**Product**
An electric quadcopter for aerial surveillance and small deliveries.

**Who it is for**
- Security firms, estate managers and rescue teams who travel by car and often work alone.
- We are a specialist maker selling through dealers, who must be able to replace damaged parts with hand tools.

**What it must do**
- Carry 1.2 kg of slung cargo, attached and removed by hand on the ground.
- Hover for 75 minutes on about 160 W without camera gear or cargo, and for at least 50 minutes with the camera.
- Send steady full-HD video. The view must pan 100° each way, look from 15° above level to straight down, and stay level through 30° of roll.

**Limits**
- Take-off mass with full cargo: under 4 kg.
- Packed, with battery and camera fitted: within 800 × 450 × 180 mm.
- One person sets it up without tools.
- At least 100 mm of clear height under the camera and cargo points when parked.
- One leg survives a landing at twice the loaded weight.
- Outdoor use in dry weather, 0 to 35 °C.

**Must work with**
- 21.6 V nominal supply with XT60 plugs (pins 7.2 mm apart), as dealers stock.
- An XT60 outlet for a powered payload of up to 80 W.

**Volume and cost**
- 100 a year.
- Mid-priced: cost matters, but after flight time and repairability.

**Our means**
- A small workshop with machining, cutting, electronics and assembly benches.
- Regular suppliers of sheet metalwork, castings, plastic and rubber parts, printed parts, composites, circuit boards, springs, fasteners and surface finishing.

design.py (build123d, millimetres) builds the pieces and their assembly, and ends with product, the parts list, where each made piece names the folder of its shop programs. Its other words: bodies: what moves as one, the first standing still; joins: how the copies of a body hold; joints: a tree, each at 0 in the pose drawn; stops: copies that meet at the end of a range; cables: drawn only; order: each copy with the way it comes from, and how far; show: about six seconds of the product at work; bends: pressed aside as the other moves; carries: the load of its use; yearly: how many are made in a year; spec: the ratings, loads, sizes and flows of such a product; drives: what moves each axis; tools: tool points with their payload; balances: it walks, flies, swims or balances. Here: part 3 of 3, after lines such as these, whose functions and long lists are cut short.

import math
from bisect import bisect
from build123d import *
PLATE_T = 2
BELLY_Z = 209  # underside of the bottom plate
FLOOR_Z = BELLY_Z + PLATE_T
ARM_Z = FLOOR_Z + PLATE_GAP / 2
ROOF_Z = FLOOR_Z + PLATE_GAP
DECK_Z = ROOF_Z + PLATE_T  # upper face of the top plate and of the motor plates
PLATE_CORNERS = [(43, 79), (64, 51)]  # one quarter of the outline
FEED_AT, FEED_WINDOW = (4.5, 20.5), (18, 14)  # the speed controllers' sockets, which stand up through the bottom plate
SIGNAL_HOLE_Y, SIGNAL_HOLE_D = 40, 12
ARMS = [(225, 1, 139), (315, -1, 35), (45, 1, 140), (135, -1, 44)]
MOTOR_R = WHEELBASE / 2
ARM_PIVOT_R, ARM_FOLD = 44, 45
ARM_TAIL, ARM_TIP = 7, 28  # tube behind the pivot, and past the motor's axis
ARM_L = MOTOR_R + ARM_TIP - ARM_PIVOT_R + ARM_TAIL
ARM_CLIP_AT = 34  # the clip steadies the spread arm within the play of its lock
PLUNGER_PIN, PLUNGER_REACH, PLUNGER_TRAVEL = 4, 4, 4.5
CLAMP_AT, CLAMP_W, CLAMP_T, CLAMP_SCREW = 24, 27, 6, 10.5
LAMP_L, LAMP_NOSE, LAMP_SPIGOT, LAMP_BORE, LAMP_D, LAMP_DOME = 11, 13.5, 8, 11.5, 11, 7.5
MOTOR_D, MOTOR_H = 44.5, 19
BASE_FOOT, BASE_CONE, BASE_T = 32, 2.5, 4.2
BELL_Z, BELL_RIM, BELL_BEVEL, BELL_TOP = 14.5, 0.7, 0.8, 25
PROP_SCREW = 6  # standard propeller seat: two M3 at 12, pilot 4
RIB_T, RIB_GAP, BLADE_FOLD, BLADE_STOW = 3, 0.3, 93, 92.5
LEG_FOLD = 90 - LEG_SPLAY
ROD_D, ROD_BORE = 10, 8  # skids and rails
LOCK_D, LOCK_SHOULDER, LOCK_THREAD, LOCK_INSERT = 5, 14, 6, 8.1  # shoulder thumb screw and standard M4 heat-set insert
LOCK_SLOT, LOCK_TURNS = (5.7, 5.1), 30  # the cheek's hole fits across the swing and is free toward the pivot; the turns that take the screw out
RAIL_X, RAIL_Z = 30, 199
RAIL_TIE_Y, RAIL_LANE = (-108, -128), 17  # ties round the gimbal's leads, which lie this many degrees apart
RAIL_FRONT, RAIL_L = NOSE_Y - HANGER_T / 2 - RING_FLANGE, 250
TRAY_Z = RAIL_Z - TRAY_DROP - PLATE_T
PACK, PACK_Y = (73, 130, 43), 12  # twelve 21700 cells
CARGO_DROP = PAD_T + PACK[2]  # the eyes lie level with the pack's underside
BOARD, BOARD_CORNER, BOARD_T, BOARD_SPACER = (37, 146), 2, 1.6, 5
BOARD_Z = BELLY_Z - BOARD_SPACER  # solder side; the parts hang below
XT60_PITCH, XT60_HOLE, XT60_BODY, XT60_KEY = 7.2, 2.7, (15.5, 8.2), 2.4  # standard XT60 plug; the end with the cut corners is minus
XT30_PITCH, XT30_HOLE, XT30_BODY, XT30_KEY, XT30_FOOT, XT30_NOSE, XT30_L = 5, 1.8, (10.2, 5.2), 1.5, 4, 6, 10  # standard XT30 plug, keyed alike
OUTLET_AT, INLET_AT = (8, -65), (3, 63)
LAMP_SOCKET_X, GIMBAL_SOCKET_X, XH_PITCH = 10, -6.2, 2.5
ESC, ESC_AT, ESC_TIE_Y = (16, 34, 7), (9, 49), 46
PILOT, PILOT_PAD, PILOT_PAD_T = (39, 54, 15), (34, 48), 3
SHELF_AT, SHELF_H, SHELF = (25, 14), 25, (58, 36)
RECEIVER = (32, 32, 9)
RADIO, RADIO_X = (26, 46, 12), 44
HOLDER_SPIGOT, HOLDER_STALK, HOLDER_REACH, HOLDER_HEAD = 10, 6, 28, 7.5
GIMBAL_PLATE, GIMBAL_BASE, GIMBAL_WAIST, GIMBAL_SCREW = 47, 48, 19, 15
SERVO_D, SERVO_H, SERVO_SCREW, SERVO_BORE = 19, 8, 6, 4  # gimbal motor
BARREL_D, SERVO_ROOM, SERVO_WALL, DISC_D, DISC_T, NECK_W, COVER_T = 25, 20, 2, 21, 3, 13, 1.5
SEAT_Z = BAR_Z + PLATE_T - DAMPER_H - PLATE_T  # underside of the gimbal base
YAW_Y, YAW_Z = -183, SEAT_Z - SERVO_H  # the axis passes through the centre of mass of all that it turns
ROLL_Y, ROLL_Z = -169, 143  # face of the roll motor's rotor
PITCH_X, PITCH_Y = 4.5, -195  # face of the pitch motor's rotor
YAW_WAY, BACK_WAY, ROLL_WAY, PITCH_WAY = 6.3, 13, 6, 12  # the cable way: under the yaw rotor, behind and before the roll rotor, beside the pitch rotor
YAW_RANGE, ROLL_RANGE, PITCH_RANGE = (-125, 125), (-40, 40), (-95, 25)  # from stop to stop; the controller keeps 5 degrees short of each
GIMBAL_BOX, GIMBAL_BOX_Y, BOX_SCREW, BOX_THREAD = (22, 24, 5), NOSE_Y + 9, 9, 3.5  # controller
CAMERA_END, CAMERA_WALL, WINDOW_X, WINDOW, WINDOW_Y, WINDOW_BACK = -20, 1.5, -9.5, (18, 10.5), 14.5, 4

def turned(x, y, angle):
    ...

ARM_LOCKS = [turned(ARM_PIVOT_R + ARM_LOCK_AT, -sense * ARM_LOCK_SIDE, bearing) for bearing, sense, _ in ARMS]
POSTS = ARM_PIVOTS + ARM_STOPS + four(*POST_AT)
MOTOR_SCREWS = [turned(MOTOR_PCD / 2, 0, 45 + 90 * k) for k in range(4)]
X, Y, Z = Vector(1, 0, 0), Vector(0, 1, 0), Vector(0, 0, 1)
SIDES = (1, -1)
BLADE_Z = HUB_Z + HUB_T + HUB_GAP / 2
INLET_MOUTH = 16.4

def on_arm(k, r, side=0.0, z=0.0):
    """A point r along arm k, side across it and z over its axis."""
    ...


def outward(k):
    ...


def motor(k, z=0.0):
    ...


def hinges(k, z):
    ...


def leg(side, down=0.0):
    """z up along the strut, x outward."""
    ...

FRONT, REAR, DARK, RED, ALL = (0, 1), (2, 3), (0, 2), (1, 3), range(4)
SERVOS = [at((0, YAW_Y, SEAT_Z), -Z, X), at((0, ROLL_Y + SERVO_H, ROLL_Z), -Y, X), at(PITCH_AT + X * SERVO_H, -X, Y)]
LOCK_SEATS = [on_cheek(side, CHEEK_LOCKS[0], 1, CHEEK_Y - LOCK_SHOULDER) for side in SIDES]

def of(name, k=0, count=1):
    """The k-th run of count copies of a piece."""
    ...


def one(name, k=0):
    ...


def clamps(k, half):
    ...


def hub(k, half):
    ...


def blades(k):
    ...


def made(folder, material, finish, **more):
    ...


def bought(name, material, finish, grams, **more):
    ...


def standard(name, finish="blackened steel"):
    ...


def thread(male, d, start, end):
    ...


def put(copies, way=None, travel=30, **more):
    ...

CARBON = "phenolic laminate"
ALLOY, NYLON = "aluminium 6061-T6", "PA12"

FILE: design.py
WEAVE, BLACK, SILVER, STEEL = "#2b2b2e plastic", "#2a2a2c plastic", "plain aluminium", "stainless steel"
BLUE, ORANGE, CRIMSON, GUNMETAL = "#8296dc anodised", "#e8641e anodised", "#d2203c anodised", "#34343a anodised"
OUTRUNNER = "brushless outrunner motor 4006, 330 rpm/V, 25.2 V 16 A, balanced"
SERVO = "brushless gimbal motor 19 x 8, hollow shaft with a 4 mm bore, magnetic angle sensor, 12 V 0.5 A, 0.005 N m rated, 0.01 N m peak"
PLUNGER = "press-in spring plunger with pull knob 10, pin 4, travel 4.5, hole 6, 3 to 6 N"
EYE = "camera module 1080p with LED lamp and inertial sensor, 5 V 1 W"

pieces = {
    "Bottom plate": made("bottom_plate", CARBON, WEAVE),
    "Top plate": made("top_plate", CARBON, WEAVE),
    "Plate post": made("plate_post", ALLOY, SILVER),
    "Pivot post": made("pivot_post", "aluminium 7075-T6", SILVER),
    "Stop post": made("stop_post", "aluminium 7075-T6", GUNMETAL),
    "Canopy": made("canopy", NYLON, "#3a3b3e plastic"),
    "Arm tube": made("arm_tube", CARBON, WEAVE),
    "Arm knuckle": made("arm_knuckle", NYLON, BLACK),
    "Arm clip": made("tube_clip", NYLON, BLACK, flexible=True),
    "Front clamp saddle": made("clamp_saddle", ALLOY, BLUE),
    "Rear clamp saddle": made("clamp_saddle", ALLOY, ORANGE),
    "Front clamp cap": made("clamp_cap", ALLOY, BLUE),
    "Rear clamp cap": made("clamp_cap", ALLOY, ORANGE),
    "Motor plate": made("motor_plate", CARBON, WEAVE),
    "Lamp body": made("lamp_body", NYLON, BLACK),
    "Dark hub plate": made("hub_plate", ALLOY, GUNMETAL),
    "Red hub plate": made("hub_plate", ALLOY, CRIMSON),
    "Dark hub cap": made("hub_cap", ALLOY, GUNMETAL),
    "Red hub cap": made("hub_cap", ALLOY, CRIMSON),
    "Blade CCW": made("blade_ccw", "PA6-GF30", "#36373b plastic"),
    "Blade CW": made("blade_cw", "PA6-GF30", "#36373b plastic"),
    "Leg mount": made("leg_mount", ALLOY, SILVER),
    "Front cheek": made("front_cheek", CARBON, WEAVE),
    "Rear cheek": made("rear_cheek", CARBON, WEAVE),
    "Leg socket": made("leg_socket", NYLON, BLACK),
    "Leg clip": made("tube_clip", NYLON, BLACK, flexible=True),
    "Leg strut": made("leg_strut", CARBON, WEAVE),
    "Leg tee": made("leg_tee", NYLON, BLACK),
    "Skid": made("skid", CARBON, WEAVE),
    "Foot": made("foot", "rubber EPDM", "black rubber"),
    "Rail": made("rail", CARBON, WEAVE),
    "Rail hanger": made("rail_hanger", NYLON, BLACK),
    "Tray hanger": made("tray_hanger", NYLON, BLACK),
    "Nose hanger": made("nose_hanger", NYLON, BLACK),
    "Battery tray": made("battery_tray", CARBON, WEAVE),
    "Cargo post": made("cargo_post", NYLON, BLACK),
    "Battery pad": made("battery_pad", "foam", "black foam"),
    "Damping pad": made("damping_pad", "foam", "black foam"),
    "Receiver shelf": made("receiver_shelf", CARBON, WEAVE),
    "Antenna holder": made("antenna_holder", NYLON, BLACK),
    "Power board": made("power_board", "FR4", "black plastic"),
    "Nose bar": made("nose_bar", CARBON, WEAVE),
    "Gimbal plate": made("gimbal_plate", CARBON, WEAVE),
    "Gimbal base": made("gimbal_base", ALLOY, "#2a2a2c anodised"),
    "Yaw arm": made("yaw_arm", NYLON, BLACK),
    "Roll cover": made("roll_cover", NYLON, BLACK),
    "Roll arm": made("roll_arm", NYLON, BLACK),
    "Pitch lid": made("pitch_lid", NYLON, BLACK),
    "Pitch ring": made("pitch_ring", ALLOY, ORANGE),
    "Camera shell": made("camera_shell", NYLON, BLACK),
    "Camera cap": made("camera_cap", NYLON, BLACK),

    "Motor base": bought(OUTRUNNER, "aluminium, with two ball bearings", SILVER, 14, threads=[thread(False, 3, [x, y, 0], [x, y, BASE_T]) for x, y in MOTOR_SCREWS]),
    "Motor bell": bought(OUTRUNNER, "aluminium", SILVER, 10, threads=[thread(False, 3, [x, 0, MOTOR_H], [x, 0, BELL_Z]) for x in (-PROP_SCREW, PROP_SCREW)]),
    "Motor shaft": bought(OUTRUNNER, "stainless steel", STEEL, 2.4),
    "Stator core": bought(OUTRUNNER, "laminated silicon steel", "#8fa04a paint", 20),
    "Stator winding": bought(OUTRUNNER, "enamelled copper", "copper", 12),
    "Magnet ring": bought(OUTRUNNER, "steel ring with neodymium magnets", "blackened steel", 14),
    "Lamp": bought("LED lamp 11 mm, 12 V 1 W", "polycarbonate", "#e6e8f4 plastic", 2),
    "Battery": bought("lithium-ion pack 6S2P 21700, 21.6 V 10 Ah 60 A, with 60 A fuse, protection and thermistor", "cells in a sleeve", "#1e1f22 plastic", 890),
    "Battery strap": bought("hook-and-loop battery strap 16 x 300", "webbing", "black fabric", 5, flexible=True),
    "Battery plug": bought("XT60 female plug, 60 A", "nylon and brass", "#e8b428 plastic", 3.5),
    "Battery inlet": bought("XT60PW male board connector, 60 A", "nylon and brass", "#e8b428 plastic", 3.5),
    "Payload outlet": bought("XT60PW female board connector, 60 A", "nylon and brass", "#e8b428 plastic", 3.5),
    "Feed socket": bought("XT30UPB female board connector, 15 A", "nylon and brass", "#e8b428 plastic", 0.9),
    "Feed plug": bought("XT30U male plug, 15 A", "nylon and brass", "#e8b428 plastic", 0.8),
    "Feed fuse": bought("surface-mount fuse 20 A, 10.1 x 3.1, breaks 1,500 A at 25.2 V", "ceramic and copper", "#e8e6de plastic", 0.3),
    "Speed controller": bought("brushless speed controller 35 A, 25.2 V, sleeved", "board in a sleeve", "black plastic", 9),
    "Flight controller": bought("autopilot with gyros, accelerometers and barometer, 5 V 2.5 W", "board in a case", "#44464c plastic", 39),
    "Satellite receiver": bought("GNSS receiver with compass, 5 V 0.5 W", "board in a case", "black plastic", 16),
    "Radio": bought("2.4 GHz control and video radio with two antenna sockets, 5 V 2 W", "board in a case", "#1f7f8c plastic", 18),
    "Antenna": bought("2.4 GHz sleeve dipole antenna 4 x 60, with coaxial lead and U.FL plug", "copper in a sleeve", "black plastic", 2),
    "Gimbal controller": bought("three-axis gimbal controller and video encoder, 12 V 5 W, cooled through its floor, to 85 C", "board in an aluminium case", GUNMETAL, 6,
                                threads=[thread(False, 2, [0, y, 0], [0, y, BOX_THREAD]) for y in (-BOX_SCREW, BOX_SCREW)]),
    "Gimbal stator": bought(SERVO, "aluminium and copper", GUNMETAL, 5, threads=[thread(False, 2, [x, 0, 0], [x, 0, 2.6]) for x in (-SERVO_SCREW, SERVO_SCREW)]),
    "Gimbal rotor": bought(SERVO, "aluminium and steel", GUNMETAL, 4, threads=[thread(False, 2, [x, 0, SERVO_H], [x, 0, SERVO_H - 2.6]) for x in (-SERVO_SCREW, SERVO_SCREW)]),
    "Camera": bought(EYE, "board in a case", "#141416 plastic", 7),
    "Camera lens": bought(EYE, "glass", "#4a5a6e plastic", 0.2),
    "Camera lamp": bought(EYE, "polycarbonate", "#e8641e plastic", 0.1),
    "Damper": bought("gimbal damping ball 10 x 9", "silicone", "black rubber", 0.6, flexible=True),
    "Rail ring": bought("rubber grommet for a 14 mm hole, 14 x 9.5, 8 mm panel", "rubber", "black rubber", 1.2, flexible=True),
    "Rail plug": bought("tube end plug for tube dia. 10 x 1", "rubber", "black rubber", 0.6),
    "Tube bush": bought("cable bush for tube dia. 16 x 1, bore 10", "rubber", "black rubber", 0.6),
    "Lead bush": bought("flanged nylon cable bush for a 4.5 mm hole, bore 3.5, 2 mm panel", "nylon", "black plastic", 0.02),
    "Signal grommet": bought("rubber grommet for a 12 mm hole, 12 x 8, 2 mm panel", "rubber", "black rubber", 0.9, flexible=True),
    "Cable tie": bought("cable tie 2.5 x 160, nylon, 80 N", "nylon", "black plastic", 0.45, flexible=True),  # round two speed controllers and the bottom plate
    "Rail tie": bought("cable tie 2.5 x 100, nylon, 80 N", "nylon", "black plastic", 0.3, flexible=True),
    "Board nut": bought("broaching nut M2.5 for laminate, hole 4.2", "stainless steel 303", STEEL, 0.3, threads=[thread(False, 2.5, [0, 0, 1.5], [0, 0, -1.5])]),
    "Board spacer": bought("hexagon standoff M2.5 x 5, male-female, stud 4, 4.5 across flats", "nickel-plated brass", "nickel", 0.7,
                           threads=[thread(True, 2.5, [0, 0, 0], [0, 0, 4]), thread(False, 2.5, [0, 0, -BOARD_SPACER], [0, 0, 4.2 - BOARD_SPACER])]),
    "Shelf spacer": bought("aluminium round spacer M3 x 25, threaded, outside 6", "aluminium", SILVER, 1.51, threads=[thread(False, 3, [0, 0, 0], [0, 0, SHELF_H])]),
    "Blade screw": standard("ISO4762 M3x10", STEEL),
    "Leg lock screw": bought("knurled shoulder thumb screw, shoulder 5 x 14, M4 x 6, head 12 x 7", "stainless steel 303", "blackened steel", 7.5,
                             threads=[thread(True, 4, [0, 0, 0], [0, 0, -LOCK_THREAD])]),
    "Arm lock body": bought(PLUNGER, "stainless steel 303", "blackened steel", 2),
    "Arm lock pin": bought(PLUNGER, "stainless steel 303", "blackened steel", 3.3),
    "Leg lock insert": standard("INSERT M4x8.1", "brass"),
    "Canopy insert": standard("INSERT M2.5x4", "brass"),
    "Canopy screw": standard("ISO4762 M2.5x6"),
    "Leg mount screw": standard("ISO4762 M3x8", ORANGE),
    "Gimbal plate screw": standard("ISO7380 M2.5x8"),
    "Tee bolt": standard("ISO7380 M2.5x30"),
    "Gimbal arm screw": standard("ISO10642 M2x5"),
    "Controller screw": standard("ISO4762 M2x5"),
    "Cover screw": standard("TAPPING 1.7x5"),
    "Cap screw": standard("TAPPING 1.7x6.5"),
    "Clamp screw": standard("ISO7380 M2.5x12"),
    "Board screw": standard("ISO7380 M2.5x5"),
    "Motor screw": standard("ISO4762 M3x6"),
    "Hub screw": standard("ISO7380 M3x6", STEEL),
    **{name: standard("TAPPING 2.2x6.5", STEEL) for name in ("Arm clip screw", "Leg clip screw")},
    **{name: standard("ISO7380 M2.5x6") for name in ("Cheek screw", "Motor plate screw")},
    "Shelf screw": standard("ISO7380 M3x6"),
    **{name: standard("ISO7380 M3x8", STEEL) for name in ("Post screw", "Pillar screw", "Leg pivot screw")},
    **{name: standard("ISO10642 M2x4") for name in ("Gimbal stator screw", "Camera screw")},
    **{name: bought("nylon-insert lock nut M2.5, 5 across flats, 3.5 high", "steel", "blackened steel", 0.35, threads=[thread(False, 2.5, [0, 0, 0], [0, 0, 3.5])])
       for name in ("Tee nut", "Gimbal plate nut")},
    **{name: standard("TAPPING 2.2x6.5") for name in ("Rail hanger screw", "Tray screw", "Cargo post screw", "Nose bar screw")},
}

# Before any arm folds, each hub is turned square to its arm and its blades are laid back along the arm
STOWED = {}

for k, (bearing, sense, hub_bearing) in enumerate(ARMS):
    askew = (bearing - hub_bearing) % 360 - 180
    fold = math.copysign(BLADE_STOW, askew)
    STOWED.update({f"rotor {k + 1}": sense * (askew - math.copysign(90, askew)), f"blade {k + 1}a": fold, f"blade {k + 1}b": -fold})

bodies = {"frame": ["Bottom plate-1"]}  # the rails float in rubber rings and the gimbal base on dampers; both count as frame
joints, stops, drives, bends, joins = [], [], [], [], []
for k, (_, sense, _) in enumerate(ARMS):
    arm, spinner, lock = f"arm {k + 1}", f"rotor {k + 1}", f"arm lock {k + 1}"
    arm_tube_k, knuckle_k, base_k, bell_k, shaft_k = (one(name, k) for name in ("Arm tube", "Arm knuckle", "Motor base", "Motor bell", "Motor shaft"))
    bodies[arm] = [arm_tube_k, knuckle_k, base_k, *(one(name, k) for name in ("Motor plate", "Stator core", "Stator winding")), *clamps(k, "saddle"), *clamps(k, "cap"),
                   *of("Clamp screw", k, 4), *of("Motor plate screw", k, 4), *of("Motor screw", k, 4),
                   *([one("Lamp body", k), one("Lamp", k)] if k in FRONT else [one("Tube bush", k % 2)])]
    bodies[lock] = [one("Arm lock pin", k)]
    bodies[spinner] = [bell_k, shaft_k, one("Magnet ring", k), hub(k, "plate"), hub(k, "cap"), *of("Hub screw", k, 2), *of("Blade screw", k, 2)]
    joints += [
        {"name": f"{arm} fold", "type": "hinge", "on": "frame", "moves": arm, "at": on_arm(k, ARM_PIVOT_R), "axis": -sense * Z, "range": [0, ARM_FOLD],
         "holds_by": [one("Arm lock pin", k), knuckle_k], "after": {lock: PLUNGER_TRAVEL, **STOWED}},
        # The pin springs into the knuckle as the arm meets its stop post; to fold the arm, its knob is pulled down
        {"name": lock, "type": "slide", "on": "frame", "moves": lock, "at": [*ARM_LOCKS[k], BELLY_Z], "axis": -Z, "range": [0, PLUNGER_TRAVEL]},
        {"name": spinner, "type": "hinge", "on": arm, "moves": spinner, "at": motor(k).position, "axis": sense * Z},
    ]
    stops += [{"joint": f"{arm} fold", "at": 0, "between": [knuckle_k, one("Stop post", k)]},
              {"joint": f"{arm} fold", "at": ARM_FOLD, "between": [arm_tube_k, one("Leg mount", outward(k).X < 0)]}]
    drives.append({"joint": spinner, "by": [one("Stator core", k), one("Magnet ring", k)], "rated": 0.2, "peak": 0.35, "speed": 36000})  # 0.029 N m/A: 7 A and 12 A; 6,000 rpm
    for tag, copy, place in zip("ab", blades(k), hinges(k, BLADE_Z)):
        name = f"blade {k + 1}{tag}"
        bodies[name] = [copy]
        joints.append({"name": name, "type": "hinge", "on": spinner, "moves": name, "at": place.position, "axis": Z, "range": [-BLADE_FOLD, BLADE_FOLD], "holds_by": "load"})  # the spin flings it straight
        stops += [{"joint": name, "at": end, "between": [copy, hub(k, "plate")]} for end in (-BLADE_FOLD, BLADE_FOLD)]
    joins += [[knuckle_k, arm_tube_k, "glue"], *([half, arm_tube_k, "clamp"] for half in clamps(k, "saddle") + clamps(k, "cap"))]
    if k in FRONT:
        joins += [[one("Lamp body", k), arm_tube_k, "glue"], [one("Lamp", k), one("Lamp body", k), "glue"]]  # silicone, which lets go for a change of lamp or motor
    else:
        joins.append([one("Tube bush", k % 2), arm_tube_k, "press"])

for k, side in enumerate(SIDES):
    name, lock = f"leg {k + 1}", f"leg lock {k + 1}"
    bodies[name] = [one(piece, k) for piece in ("Leg socket", "Leg strut", "Leg tee", "Tee bolt", "Tee nut", "Skid")] + of("Leg lock insert", k, 2) + of("Foot", k, 2)
    bodies[lock] = [one("Leg lock screw", k)]
    joints += [
        {"name": f"{name} fold", "type": "hinge", "on": "frame", "moves": name, "at": leg(side).position, "axis": -side * Y, "range": [0, LEG_FOLD], "lifted": True,
         "after": {lock: 360 * LOCK_TURNS}, "holds_by": [one("Leg lock screw", k), one("Rear cheek", k)]},
        {"name": lock, "type": "screw", "on": name, "moves": lock, "at": LOCK_SEATS[k].position, "axis": Y, "pitch": 0.7, "range": [0, 360 * LOCK_TURNS], "comes_out": True},
    ]
    stops.append({"joint": f"{name} fold", "at": LEG_FOLD, "between": [one("Leg socket", k), one("Leg mount", k)]})
    bends.append([one("Leg clip", k), one("Leg strut", k)])
    joins += [[one("Leg strut", k), one("Leg socket", k), "glue"], [one("Skid", k), one("Leg tee", k), "glue"], *([copy, one("Skid", k), "press"] for copy in of("Foot", k, 2))]

bodies["yaw arm"] = ["Yaw arm-1", "Gimbal rotor-1", "Gimbal stator-2", "Roll cover-1", "Cover screw-1", *of("Gimbal arm screw", 0, 2), *of("Gimbal stator screw", 1, 2)]
bodies["roll arm"] = ["Roll arm-1", "Gimbal rotor-2", "Gimbal stator-3", "Pitch lid-1", "Pitch ring-1", *of("Gimbal arm screw", 1, 2), *of("Gimbal stator screw", 2, 2)]
bodies["camera"] = ["Camera shell-1", "Gimbal rotor-3", "Camera cap-1", "Cap screw-1", "Camera-1", "Camera lens-1", "Camera lamp-1", *of("Camera screw", 0, 2)]
for k, (name, carrier, moved, axis, span, lug, slot) in enumerate((("gimbal yaw", "frame", "yaw arm", Z, YAW_RANGE, "Yaw arm-1", "Gimbal base-1"),
                                                                   ("gimbal roll", "yaw arm", "roll arm", Y, ROLL_RANGE, "Roll arm-1", "Yaw arm-1"),
                                                                   ("gimbal pitch", "roll arm", "camera", -X, PITCH_RANGE, "Camera shell-1", "Roll arm-1"))):
    joints.append({"name": name, "type": "hinge", "on": carrier, "moves": moved, "at": SERVOS[k].position, "axis": axis, "range": list(span)})
    stops += [{"joint": name, "at": end, "between": [lug, slot]} for end in span]
    # 6 and 11 kPa in the air gap. No axis is out of balance by more than 0.0005 N m a g, and the wind at top speed asks 0.001
    drives.append({"joint": name, "by": [one("Gimbal stator", k), one("Gimbal rotor", k)], "rated": 0.005, "peak": 0.01, "speed": 90})

HANGERS = of("Rail hanger", 0, 4) + of("Tray hanger", 0, 4) + of("Nose hanger", 0, 2)
joins += [
    *([one("Rail ring", k), one("Rail", k % 2), "press"] for k in range(len(HANGERS))),
    *([one("Rail plug", k), one("Rail", k), "press"] for k in range(2)),
    *([one("Antenna holder", k), one(name, k), "glue"] for k in range(2) for name in ("Rail", "Antenna")),  # silicone, which lets go for service
    *([copy, "Bottom plate-1", "press"] for copy in of("Board nut", 0, 4) + of("Arm lock body", 0, 4)),
    *([copy, "Gimbal base-1", "press"] for copy in of("Lead bush", 0, 2)),
    *([copy, "Canopy-1", "press"] for copy in of("Canopy insert", 0, 4)),  # knurled and melted in
    *([one("Leg lock insert", k), one("Leg socket", k // 2), "press"] for k in range(4)),  # likewise
    *([copy, held, "tie"] for copy in of("Battery strap", 0, 2) for held in ("Battery-1", "Battery tray-1")),  # closed by hook and loop
    *([copy, "Rail-1", "tie"] for copy in of("Rail tie", 0, 2)),
    ["Battery pad-1", "Battery tray-1", "glue"], ["Damping pad-1", "Top plate-1", "glue"], ["Flight controller-1", "Damping pad-1", "glue"],  # adhesive tape
    ["Radio-1", "Top plate-1", "glue"], ["Satellite receiver-1", "Receiver shelf-1", "glue"],  # adhesive tape
    *([copy, "Bottom plate-1", "glue"] for copy in of("Speed controller", 0, 4)),  # adhesive tape under the cable ties
    ["Battery inlet-1", "Power board-1", "solder"], ["Payload outlet-1", "Power board-1", "solder"],
    *([copy, "Power board-1", "solder"] for copy in of("Feed socket", 0, 4) + of("Feed fuse", 0, 4)),
    ["Battery plug-1", "Battery inlet-1", "press"], *([one("Feed plug", k), one("Feed socket", k), "press"] for k in ALL),  # held by sprung contacts, and pulled by hand
    ["Pitch ring-1", "Roll arm-1", "glue"], ["Pitch lid-1", "Roll arm-1", "glue"], ["Camera-1", "Camera shell-1", "glue"],  # silicone, which seals and lets go for service
]
# Every screw in a metal thread, but for the thumb screws, the canopy's and those in lock nuts, is fitted with medium thread-locker; it is no join here


# ---------------------------------------------------------------- wiring
# Pack rail: 21.6 V (25.2 full), 48 A at full throttle, and held to 55 A in all by the flight controller's setting, from the battery's 60 A fuse through 12 AWG, the XT60 inlet and the shunt on the power board.
#   It feeds each speed controller (35 A) through a 20 A fuse, a 15 A XT30 plug and a 16 AWG pair, the payload outlet through a 5 A fuse that breaks 1,500 A, and each converter through a 2 A fuse.
#   On every XT plug the square end is plus and takes the red lead.
#   Each motor (12 A peak, 16 A on a full pack) hangs on its speed controller by three 18 AWG PTFE leads inside the arm; it has no brake or encoder.
#   The leads part at 2 mm bullet plugs inside the arm's tip, and are drawn unbroken
# 5 V rail: 2 A from the board's first converter, with the current and voltage signals, by a six-way lead to the flight controller.
#   That feeds the satellite receiver and the radio by their serial leads, and gives each speed controller its throttle signal.
#   Two coaxial leads run from the radio to the antennas, which stand at right angles behind the rails, below the plates.
# 12 V rail: 2.2 A at most from the second converter (3 A): 0.17 A through a 0.5 A fuse to the two lamps, and 2 A by a 3 A JST XH plug and 22 AWG to the gimbal controller.
#   That drives each gimbal motor (0.5 A) and reads its angle sensor and the camera, all by micro-coaxial bundles; its video goes to the radio.
#   It is set to stay in standby while the rotors stand still, but for a one-minute check of the camera.
#   The bundles' plugs go end first through the hollow shafts, and into the controller before the gimbal is hung on its dampers.
# Each converter's output capacitor is a hybrid polymer one of 30 milliohm, which its loop needs.
# Stop: the transmitter's motor-stop switch disarms all four speed controllers, loss of signal brings it home, and the battery plug isolates everything.
def cable(d, colour, *points):
    return {"d": d, "finish": f"{colour} rubber", "through": [[body, Vector(point), Vector(way).normalized()] for body, point, way in points]}


cables = []
ESC_END, ESC_Z = ESC_AT[1] - ESC[1] / 2, FLOOR_Z + ESC[2] / 2
PILOT_Y, PILOT_Z = PILOT[1] / 2 + 2, DECK_Z + PILOT_PAD_T + PILOT[2] / 2
TIP = MOTOR_R + ARM_TIP
for k, (bearing, sense, _) in enumerate(ARMS):
    arm, out = f"arm {k + 1}", outward(k)
    sx, sy = (math.copysign(1, v) for v in (out.X, out.Y))
    corner = lambda x, y, z: (sx * x, sy * y, z)
    beside = -sense * 4.3  # the leads pass beside the pivot post
    for j in (-1, 0, 1):
        cables.append(cable(1.6, "black",
            ("frame", corner(13 + 2 * j, ESC_END, ESC_Z + 1), corner(0, -1, 0)),
            ("frame", corner(20, 17.5 - j, ARM_Z - 2 + 1.5 * j), corner(1, 0, 0.3)),
            *((arm, on_arm(k, r, beside, 2 * j), out) for r in (ARM_PIVOT_R - ARM_TAIL, ARM_PIVOT_R + ARM_CLIP_AT)),
            *((arm, on_arm(k, r, 2 * j, 1.8), out) for r in (MOTOR_R - CLAMP_AT, TIP)),
            (arm, on_arm(k, TIP + 6.2, 2 * j, 8), Z),
            (arm, on_arm(k, TIP, 2 * j, 14.2), -out),
            (arm, on_arm(k, MOTOR_R + 22, 2 * j, 14.6), Z * 0.25 - out),
            (arm, on_arm(k, MOTOR_R + 16.5, 2 * j, 17.6), Z * 0.9 - out)))
    for colour, pole, x, y in (("red", 1, FEED_AT[0], ESC_END + 5), ("black", -1, ESC_AT[0] + 2, ESC_END + 3)):
        start, end = Vector(corner(FEED_AT[0], FEED_AT[1] + pole * XT30_PITCH / 2, BOARD_Z + XT30_FOOT + XT30_L)), Vector(corner(x, y, FLOOR_Z + ESC[2]))
        cables.append(cable(2.2, colour, ("frame", start, Z), ("frame", (start + end) / 2 + Z * (end - start).length / 2, end - start), ("frame", end, -Z)))
    cables.append(cable(1.2, "white",
        ("frame", corner(3.5, ESC_END + ESC[1], ESC_Z), corner(0, 1, 0)),
        ("frame", corner(3.5, ESC_END + ESC[1] + 4.5, ESC_Z + 4.5), Z),
        ("frame", corner(3, ESC_END + ESC[1], ESC_Z + 9), corner(0, -1, 0)),
        ("frame", corner(2, SIGNAL_HOLE_Y + 6, ESC_Z + 9), corner(0, -1, 0)),
        ("frame", corner(2, SIGNAL_HOLE_Y + 1, ROOF_Z - 2), Z),
        ("frame", corner(2, SIGNAL_HOLE_Y + 1, DECK_Z + 3), Z),
        ("frame", corner(2, PILOT_Y, PILOT_Z), corner(0, -1, 0))))
    if k in FRONT:
        cables.append(cable(1.6, "red",
            ("frame", (sx * LAMP_SOCKET_X, 0, BELLY_Z), Z),
            ("frame", corner(10.5, 4, ARM_Z - 1), corner(0.3, 1, 0.5)),
            *((arm, on_arm(k, r, -beside, 1), out) for r in (ARM_PIVOT_R - ARM_TAIL - 4, ARM_PIVOT_R + ARM_CLIP_AT)),
            *((arm, on_arm(k, r, 0, -2.5), out) for r in (MOTOR_R - CLAMP_AT, TIP + LAMP_L - 2))))

PLUG_Y, PLUG_Z = INLET_AT[1] + INLET_MOUTH + 10, BOARD_Z - BOARD_T - XT60_BODY[1] / 2
PACK_END = PACK_Y + PACK[1] / 2


def under_rail(lane):
    """Along the left rail, and in between the dampers to the side of the gimbal controller; lane counts from the rail's underside inward."""
    x, z = turned(0, -ROD_D / 2 - 1, RAIL_LANE * lane)
    y, level = GIMBAL_BOX_Y + 1.5 * lane - 3, SEAT_Z + PLATE_T + GIMBAL_BOX[2] / 2
    return [*(("frame", (x - RAIL_X, along, RAIL_Z + z), -Y) for along in (-105, -130)), ("frame", (1.5 * lane - RAIL_X, y + 7, level + 2), (0, -1, -0.6)),
            *(("frame", (across, y, level), X) for across in (-GIMBAL_PLATE / 2 + 2, -GIMBAL_BOX[0] / 2 - 1.5))]


for colour, side in (("red", -1), ("black", 1)):
    x = INLET_AT[0] + side * XT60_PITCH / 2
    cables.append(cable(3.8, colour, ("frame", (x, PACK_END, PLUG_Z - 34), Y), ("frame", (x, PLUG_Y, PLUG_Z - 34), Y), ("frame", (x, PLUG_Y + 17, PLUG_Z - 17), Z), ("frame", (x, PLUG_Y, PLUG_Z), -Y)))
for lane, colour in enumerate(("red", "blue")):
    cables.append(cable(1.2, colour, *(("frame", (GIMBAL_SOCKET_X + XH_PITCH * (0.5 - lane), y - BOARD[1] / 2, BOARD_Z - 5), -Y) for y in (4, -2)), *under_rail(lane)))
cables += [
    cable(2, "black",  # 5 V, current and voltage
          ("frame", (0, 0, BELLY_Z), Z), ("frame", (0, 10, ARM_Z + 1.5), Y), ("frame", (0, SIGNAL_HOLE_Y - 8.5, ARM_Z + 1.5), Y), ("frame", (0, SIGNAL_HOLE_Y - 1.5, ROOF_Z - 2), Z),
          ("frame", (0, SIGNAL_HOLE_Y - 1.5, DECK_Z + 3), Z), ("frame", (-5, SIGNAL_HOLE_Y, PILOT_Z + 4), -X), ("frame", (-10, PILOT_Y, PILOT_Z), -Y)),
    cable(2, "black",  # satellite receiver and compass
          ("frame", (-11, -PILOT_Y, PILOT_Z), -Y), ("frame", (-11, -PILOT_Y - 9, PILOT_Z + 10), Z), ("frame", (-11, -PILOT_Y, DECK_Z + SHELF_H + 6), Y),
          ("frame", (-11, -RECEIVER[1] / 2 - 1.5, DECK_Z + SHELF_H + 6), Y)),
    cable(1.4, "black", ("frame", (PILOT[0] / 2 + 2, 0, PILOT_Z), X), ("frame", (RADIO_X - RADIO[0] / 2 - 2, 0, DECK_Z + RADIO[2] / 2), X)),  # control and telemetry
    cable(1.6, "black",  # video and gimbal control
          ("frame", (RADIO_X - 7, -RADIO[1] / 2 - 2, DECK_Z + RADIO[2] / 2), -Y), ("frame", (28, -38, PILOT_Z - 1), -X), ("frame", (7, -38, PILOT_Z - 1), -X),
          ("frame", (0, 1.5 - SIGNAL_HOLE_Y, DECK_Z + 2), -Z), ("frame", (0, 1.5 - SIGNAL_HOLE_Y, ROOF_Z - 2), -Z), ("frame", (0, -48, ARM_Z), -Y),
          ("frame", (-14, -63, ARM_Z - 0.5), (-1, -1, 0)), ("frame", (-20, -81, FLOOR_Z + 3), (-0.2, -1, -0.7)),
          ("frame", (-22.5, -93, RAIL_Z - 1), (-0.2, -1, -0.9)), *under_rail(2)),
]
COAX_Z, HEAD_Y = DECK_Z + RADIO[2] / 2, RAIL_FRONT + RAIL_L + HOLDER_REACH
for side, x, over_deck, end in ((-1, -6, [((26, 45), (-1, 0.6)), ((-8, 62), (-1, 0.7))], [((HEAD_Y + HOLDER_HEAD / 2, RAIL_Z), Y)]),
                                (1, 2, [((38, 60), (-0.3, 1))], [((HEAD_Y, RAIL_Z - HOLDER_HEAD / 2), -Z)])):
    cables.append(cable(1.1, "black", ("frame", (RADIO_X + x, RADIO[1] / 2 + 2, COAX_Z), Y), *(("frame", (*point, COAX_Z), (*way, 0)) for point, way in over_deck),
                        ("frame", (side * (RAIL_X - 2), PLATE_CORNERS[0][1] + 5, DECK_Z), (0, 1, -1)), ("frame", (side * RAIL_X, HEAD_Y, RAIL_Z + HOLDER_HEAD / 2), -Z),
                        *(("frame", (side * RAIL_X, *point), way) for point, way in end)))


BOX_FACE, BEND = Vector(0, GIMBAL_BOX_Y - GIMBAL_BOX[1] / 2 - 1.5, SEAT_Z + PLATE_T + 3.5), 3.3


def gimbal_way(beside, above):
    """From the gimbal controller through the hollow shafts to the back of the pitch motor, this far off the middle of the way."""
    back, level, end = ROLL_Y + BACK_WAY, YAW_Z - YAW_WAY, PITCH_X + PITCH_WAY
    down = [("frame", BOX_FACE, -Y), ("frame", (0, YAW_Y + BEND, BOX_FACE.Z), -Y), ("frame", (0, YAW_Y, SEAT_Z + PLATE_T), -Z),
            ("yaw arm", (0, YAW_Y, level + BEND), -Z), ("yaw arm", (0, YAW_Y + BEND, level), Y),
            ("yaw arm", (0, back - BEND, level), Y), ("yaw arm", (0, back, level - BEND), -Z), ("yaw arm", (0, back, ROLL_Z + BEND), -Z), ("yaw arm", (0, back - BEND, ROLL_Z), -Y)]
    across = [("roll arm", (x, y, ROLL_Z), way) for x, y, way in ((0, ROLL_Y - ROLL_WAY + BEND, -Y), (BEND, ROLL_Y - ROLL_WAY, X), (end - 7, ROLL_Y - ROLL_WAY, X),
                                                                  (end, ROLL_Y - ROLL_WAY - 7, -Y), (end, PITCH_Y + 9, -Y))]
    return [(body, Vector(point) + side * beside + side.cross(way) * above, way) for run, side in ((down, X), (across, Z)) for body, point, way in run]


for colour, side in (("black", -1), ("white", 1)):  # each gimbal motor has a bundle for its phases and one for its angle sensor
    lane = 0.4 * side
    cables += [
        cable(0.7, colour, ("frame", BOX_FACE - X * (6.5 + lane), -Y), ("frame", (-BEND, YAW_Y + SERVO_SCREW - lane, BOX_FACE.Z - 1), X),
              *(("frame", (-0.5, YAW_Y + SERVO_SCREW - lane, z), -Z) for z in (SEAT_Z + PLATE_T, SEAT_Z))),
        cable(0.7, colour, *gimbal_way(lane, -0.85)[:7], ("yaw arm", (lane, ROLL_Y + BACK_WAY, ROLL_Z + SERVO_SCREW + BEND), -Z),
              *(("yaw arm", (lane, y, ROLL_Z + SERVO_SCREW), -Y) for y in (ROLL_Y + BACK_WAY - BEND, ROLL_Y + SERVO_H))),
        cable(0.7, colour, *gimbal_way(lane, 0.85), ("roll arm", (PITCH_X + PITCH_WAY + 0.5, PITCH_Y + BEND, ROLL_Z + 5 + lane), (0, -1, 0.5)),
              *(("roll arm", (PITCH_X + x, PITCH_Y, ROLL_Z + SERVO_SCREW + lane), -X) for x in (SERVO_H + SERVO_WALL, SERVO_H))),
    ]
cables.append(cable(1, "black", *gimbal_way(0, 0), ("roll arm", (PITCH_X + PITCH_WAY, PITCH_Y + BEND, ROLL_Z), -Y), ("roll arm", (PITCH_X + PITCH_WAY - BEND, PITCH_Y, ROLL_Z), -X),
                    ("camera", (WINDOW_X + WINDOW[0] / 2, PITCH_Y, ROLL_Z), -X)))  # camera and inertial sensor


# ---------------------------------------------------------------- order of assembly
def group(name, *steps):
    return {"group": name, "steps": list(steps)}


def arm_steps(k):
    out, tag = outward(k), k + 1
    tip_steps = [put(one("Lamp body", k), out), put(one("Lamp", k), out)] if k in FRONT else [put(one("Tube bush", k % 2), out)]
    return [
        group(f"motor {tag}", put([one(name, k) for name in ("Motor base", "Stator core", "Stator winding", "Motor shaft", "Motor bell", "Magnet ring")]),
              put(one("Motor plate", k), -Z), put(of("Motor screw", k, 4), -Z)),
        group(f"arm {tag}", put(one("Arm knuckle", k)), put(one("Arm tube", k), out, 50), put(one("Arm clip", k), out, ARM_L),
              put(clamps(k, "saddle"), Z), put(clamps(k, "cap"), -Z), put(of("Clamp screw", k, 4), -Z), put(f"@motor {tag}", Z), put(of("Motor plate screw", k, 4), Z), *tip_steps),
    ]


def leg_steps(k):
    down, tag = (leg(SIDES[k], 1).position - leg(SIDES[k]).position).normalized(), k + 1
    both_ends = lambda name, count: [put(of(name, 2 * k + i, count), end * Y, 15) for i, end in enumerate((-1, 1))]
    return [
        group(f"leg {tag}", put(one("Leg strut", k)), put(one("Leg clip", k), -down, 50), put(one("Leg socket", k), -down), put(of("Leg lock insert", k, 2), -Y, 10), put(one("Pivot post", 4 + k), Y),
              put(one("Leg tee", k), down), put(one("Tee bolt", k), -Y), put(one("Tee nut", k), Y), put(one("Skid", k), Y, 130),
              *(put(copy, end * Y) for copy, end in zip(of("Foot", k, 2), (-1, 1)))),
        put([one("Front cheek", k), one("Rear cheek", k)], -Z), *both_ends("Cheek screw", 2),
        put(f"@leg {tag}", down, 70), *both_ends("Leg pivot screw", 1), *both_ends("Leg clip screw", 2), put(one("Leg lock screw", k), Y, 22),
    ]


def propeller_steps(k):
    return [put(hub(k, "plate"), Z), put(of("Hub screw", k, 2), Z), put(blades(k), Z), put(hub(k, "cap"), Z), put(of("Blade screw", k, 2), Z)]


servo = lambda k: [one("Gimbal stator", k), one("Gimbal rotor", k)]
order = [
    put("Bottom plate-1"), put(of("Board nut", 0, 4), Z), *(put([one("Arm lock body", k), one("Arm lock pin", k)], -Z, 15) for k in ALL),
    put(of("Leg mount", 0, 2), Z), put(of("Leg mount screw", 0, 4), -Z), *leg_steps(0), *leg_steps(1),
    put(of("Pivot post", 0, 4) + of("Stop post", 0, 4) + of("Plate post", 0, 4), Z), put(of("Post screw", 0, len(POSTS)), -Z),
    put(of("Speed controller", 0, 4), Z), put(of("Cable tie", 0, 2), in_place="tied"),
    put(of("Rail hanger", 0, 4), -Z), put(of("Rail hanger screw", 0, 8), Z),
    group("board", put("Power board-1"), put(["Battery inlet-1", "Payload outlet-1", *of("Feed fuse", 0, 4)], -Z), put(of("Feed socket", 0, 4), Z)),
    put(of("Board spacer", 0, 4), -Z), put("@board", -Z, 60), put(of("Board screw", 0, 4), -Z), put(of("Feed plug", 0, 4), Z),
    *(step for k in ALL for step in (*arm_steps(k), put(f"@arm {k + 1}", Z, 40))),
    put(of("Arm clip screw", 0, 8), -Z),
    group("deck", put("Top plate-1"), put(of("Signal grommet", 0, 2), Z), put(of("Shelf spacer", 0, 4), Z), put(of("Shelf screw", 0, 4), -Z),
          put("Damping pad-1", Z), put("Flight controller-1", Z), put("Receiver shelf-1", Z), put(of("Shelf screw", 1, 4), Z), put("Satellite receiver-1", Z)),
    put("@deck", Z), put(of("Post screw", 1, len(POSTS)) + of("Pillar screw", 0, 4) + of("Arm clip screw", 1, 8), Z), put("Radio-1", Z),
    put(of("Rail ring", 0, 2), -Y, 15), put(of("Rail ring", 1, 2), Y, 15),
    group("tray", put("Battery tray-1"), put(of("Tray hanger", 0, 4), Z), put(of("Tray screw", 0, 8), -Z), put(of("Rail ring", 1, 4), Y, 15),
          put(of("Cargo post", 0, 4), -Z), put(of("Cargo post screw", 0, 8), Z), put("Battery pad-1", -Z)),
    put("@tray", -Z, 60), put(of("Rail", 0, 2), -Y, RAIL_L + 10), put(of("Antenna holder", 0, 2), Y, 15), put("Antenna-1", Y, 15), put("Antenna-2", -Z, 15),
    group("gimbal", put("Gimbal base-1"), put(of("Lead bush", 0, 2), Z), put(servo(0), -Z), put(of("Gimbal stator screw", 0, 2), Z),
          put("Gimbal controller-1", Z), put(of("Controller screw", 0, 2), -Z),
          put("Yaw arm-1", -Z), put(of("Gimbal arm screw", 0, 2), -Z), put(servo(1), -Y), put(of("Gimbal stator screw", 1, 2), Y), put("Roll cover-1", Y), put("Cover screw-1", Y),
          put("Roll arm-1", -Y), put(of("Gimbal arm screw", 1, 2), -Y), put(servo(2), -X), put(of("Gimbal stator screw", 2, 2), X), put("Pitch lid-1", X), put("Pitch ring-1", X),
          put("Camera shell-1", -X), put(of("Camera screw", 0, 2), -X), put(["Camera-1", "Camera lens-1", "Camera lamp-1"], -Y), put("Camera cap-1", -X), put("Cap screw-1", -X)),
    group("nose", put("Nose bar-1"), put(of("Nose hanger", 0, 2), Z), put(of("Nose bar screw", 0, 4), -Z), put(of("Rail ring", 4, 2), -Y, 15), put("Gimbal plate-1", Z),
          put(of("Gimbal plate screw", 0, 2), Z), put(of("Gimbal plate nut", 0, 2), -Z), put(of("Damper", 0, 4), -Z), put("@gimbal", -Z)),
    put("@nose", -Y), put(of("Rail plug", 0, 2), -Y, 15), put(of("Rail tie", 0, 2), in_place="tied"),
    # The antennas' leads and the gimbal's video lead are plugged into the radio, and all is tested, before the canopy closes the deck
    group("canopy", put("Canopy-1"), put(of("Canopy insert", 0, 4), -Z)), put("@canopy", Z, 50), put(of("Canopy screw", 0, 4), -Z, 65),
    *(step for k in ALL for step in propeller_steps(k)),
    put("Battery-1", -Z, 60), put(of("Battery strap", 0, 2), in_place="tied"), put("Battery plug-1", Y),
]

spin = lambda turns: {f"rotor {k + 1}": 360 * turns for k in ALL}
product = {
    "name": "Surveillance and cargo quadcopter",
    "yearly": 100,
    "pieces": pieces, "bodies": bodies, "joins": joins, "joints": joints, "stops": stops, "bends": bends, "drives": drives, "cables": cables, "order": order,
    "balances": True,
    "tools": [{"on": "Battery tray-1", "at": [0, PACK_Y, TRAY_Z - CARGO_DROP], "payload_kg": 1.2}],  # the middle of the four eyes from which the cargo is slung, below the pack
    "carries": [{"on": of("Cargo post", 0, 4), "newtons": 12}],
    "show": [
        {"move": {**spin(2), "gimbal pitch": 15}, "seconds": 1.2, "steady": True},
        {"move": {**spin(6), "gimbal yaw": -70, "gimbal pitch": -35, "gimbal roll": 15}, "seconds": 1.4, "steady": True},
        {"move": {**spin(11), "gimbal yaw": 70, "gimbal roll": -15}, "seconds": 1.6, "steady": True},
        {"move": {**spin(14), "gimbal yaw": 0, "gimbal pitch": -90, "gimbal roll": 0}, "seconds": 1, "steady": True},
        {"move": {**spin(16), "gimbal pitch": 0}, "seconds": 1, "steady": True},
    ],
    "spec": {
        "grams": 2020 + 70,
        "volts": 21.6, "watts": 160, "run_hours": 1.25,  # the rating without gimbal or cargo; with the gimbal it hovers on 195 W for about an hour
        "loads": [{"on": hub(0, "plate"), "newtons": 16.5, "way": [0, 0, 1]}],  # thrust at the motor's peak torque; the other three arms bear the same
    },
}
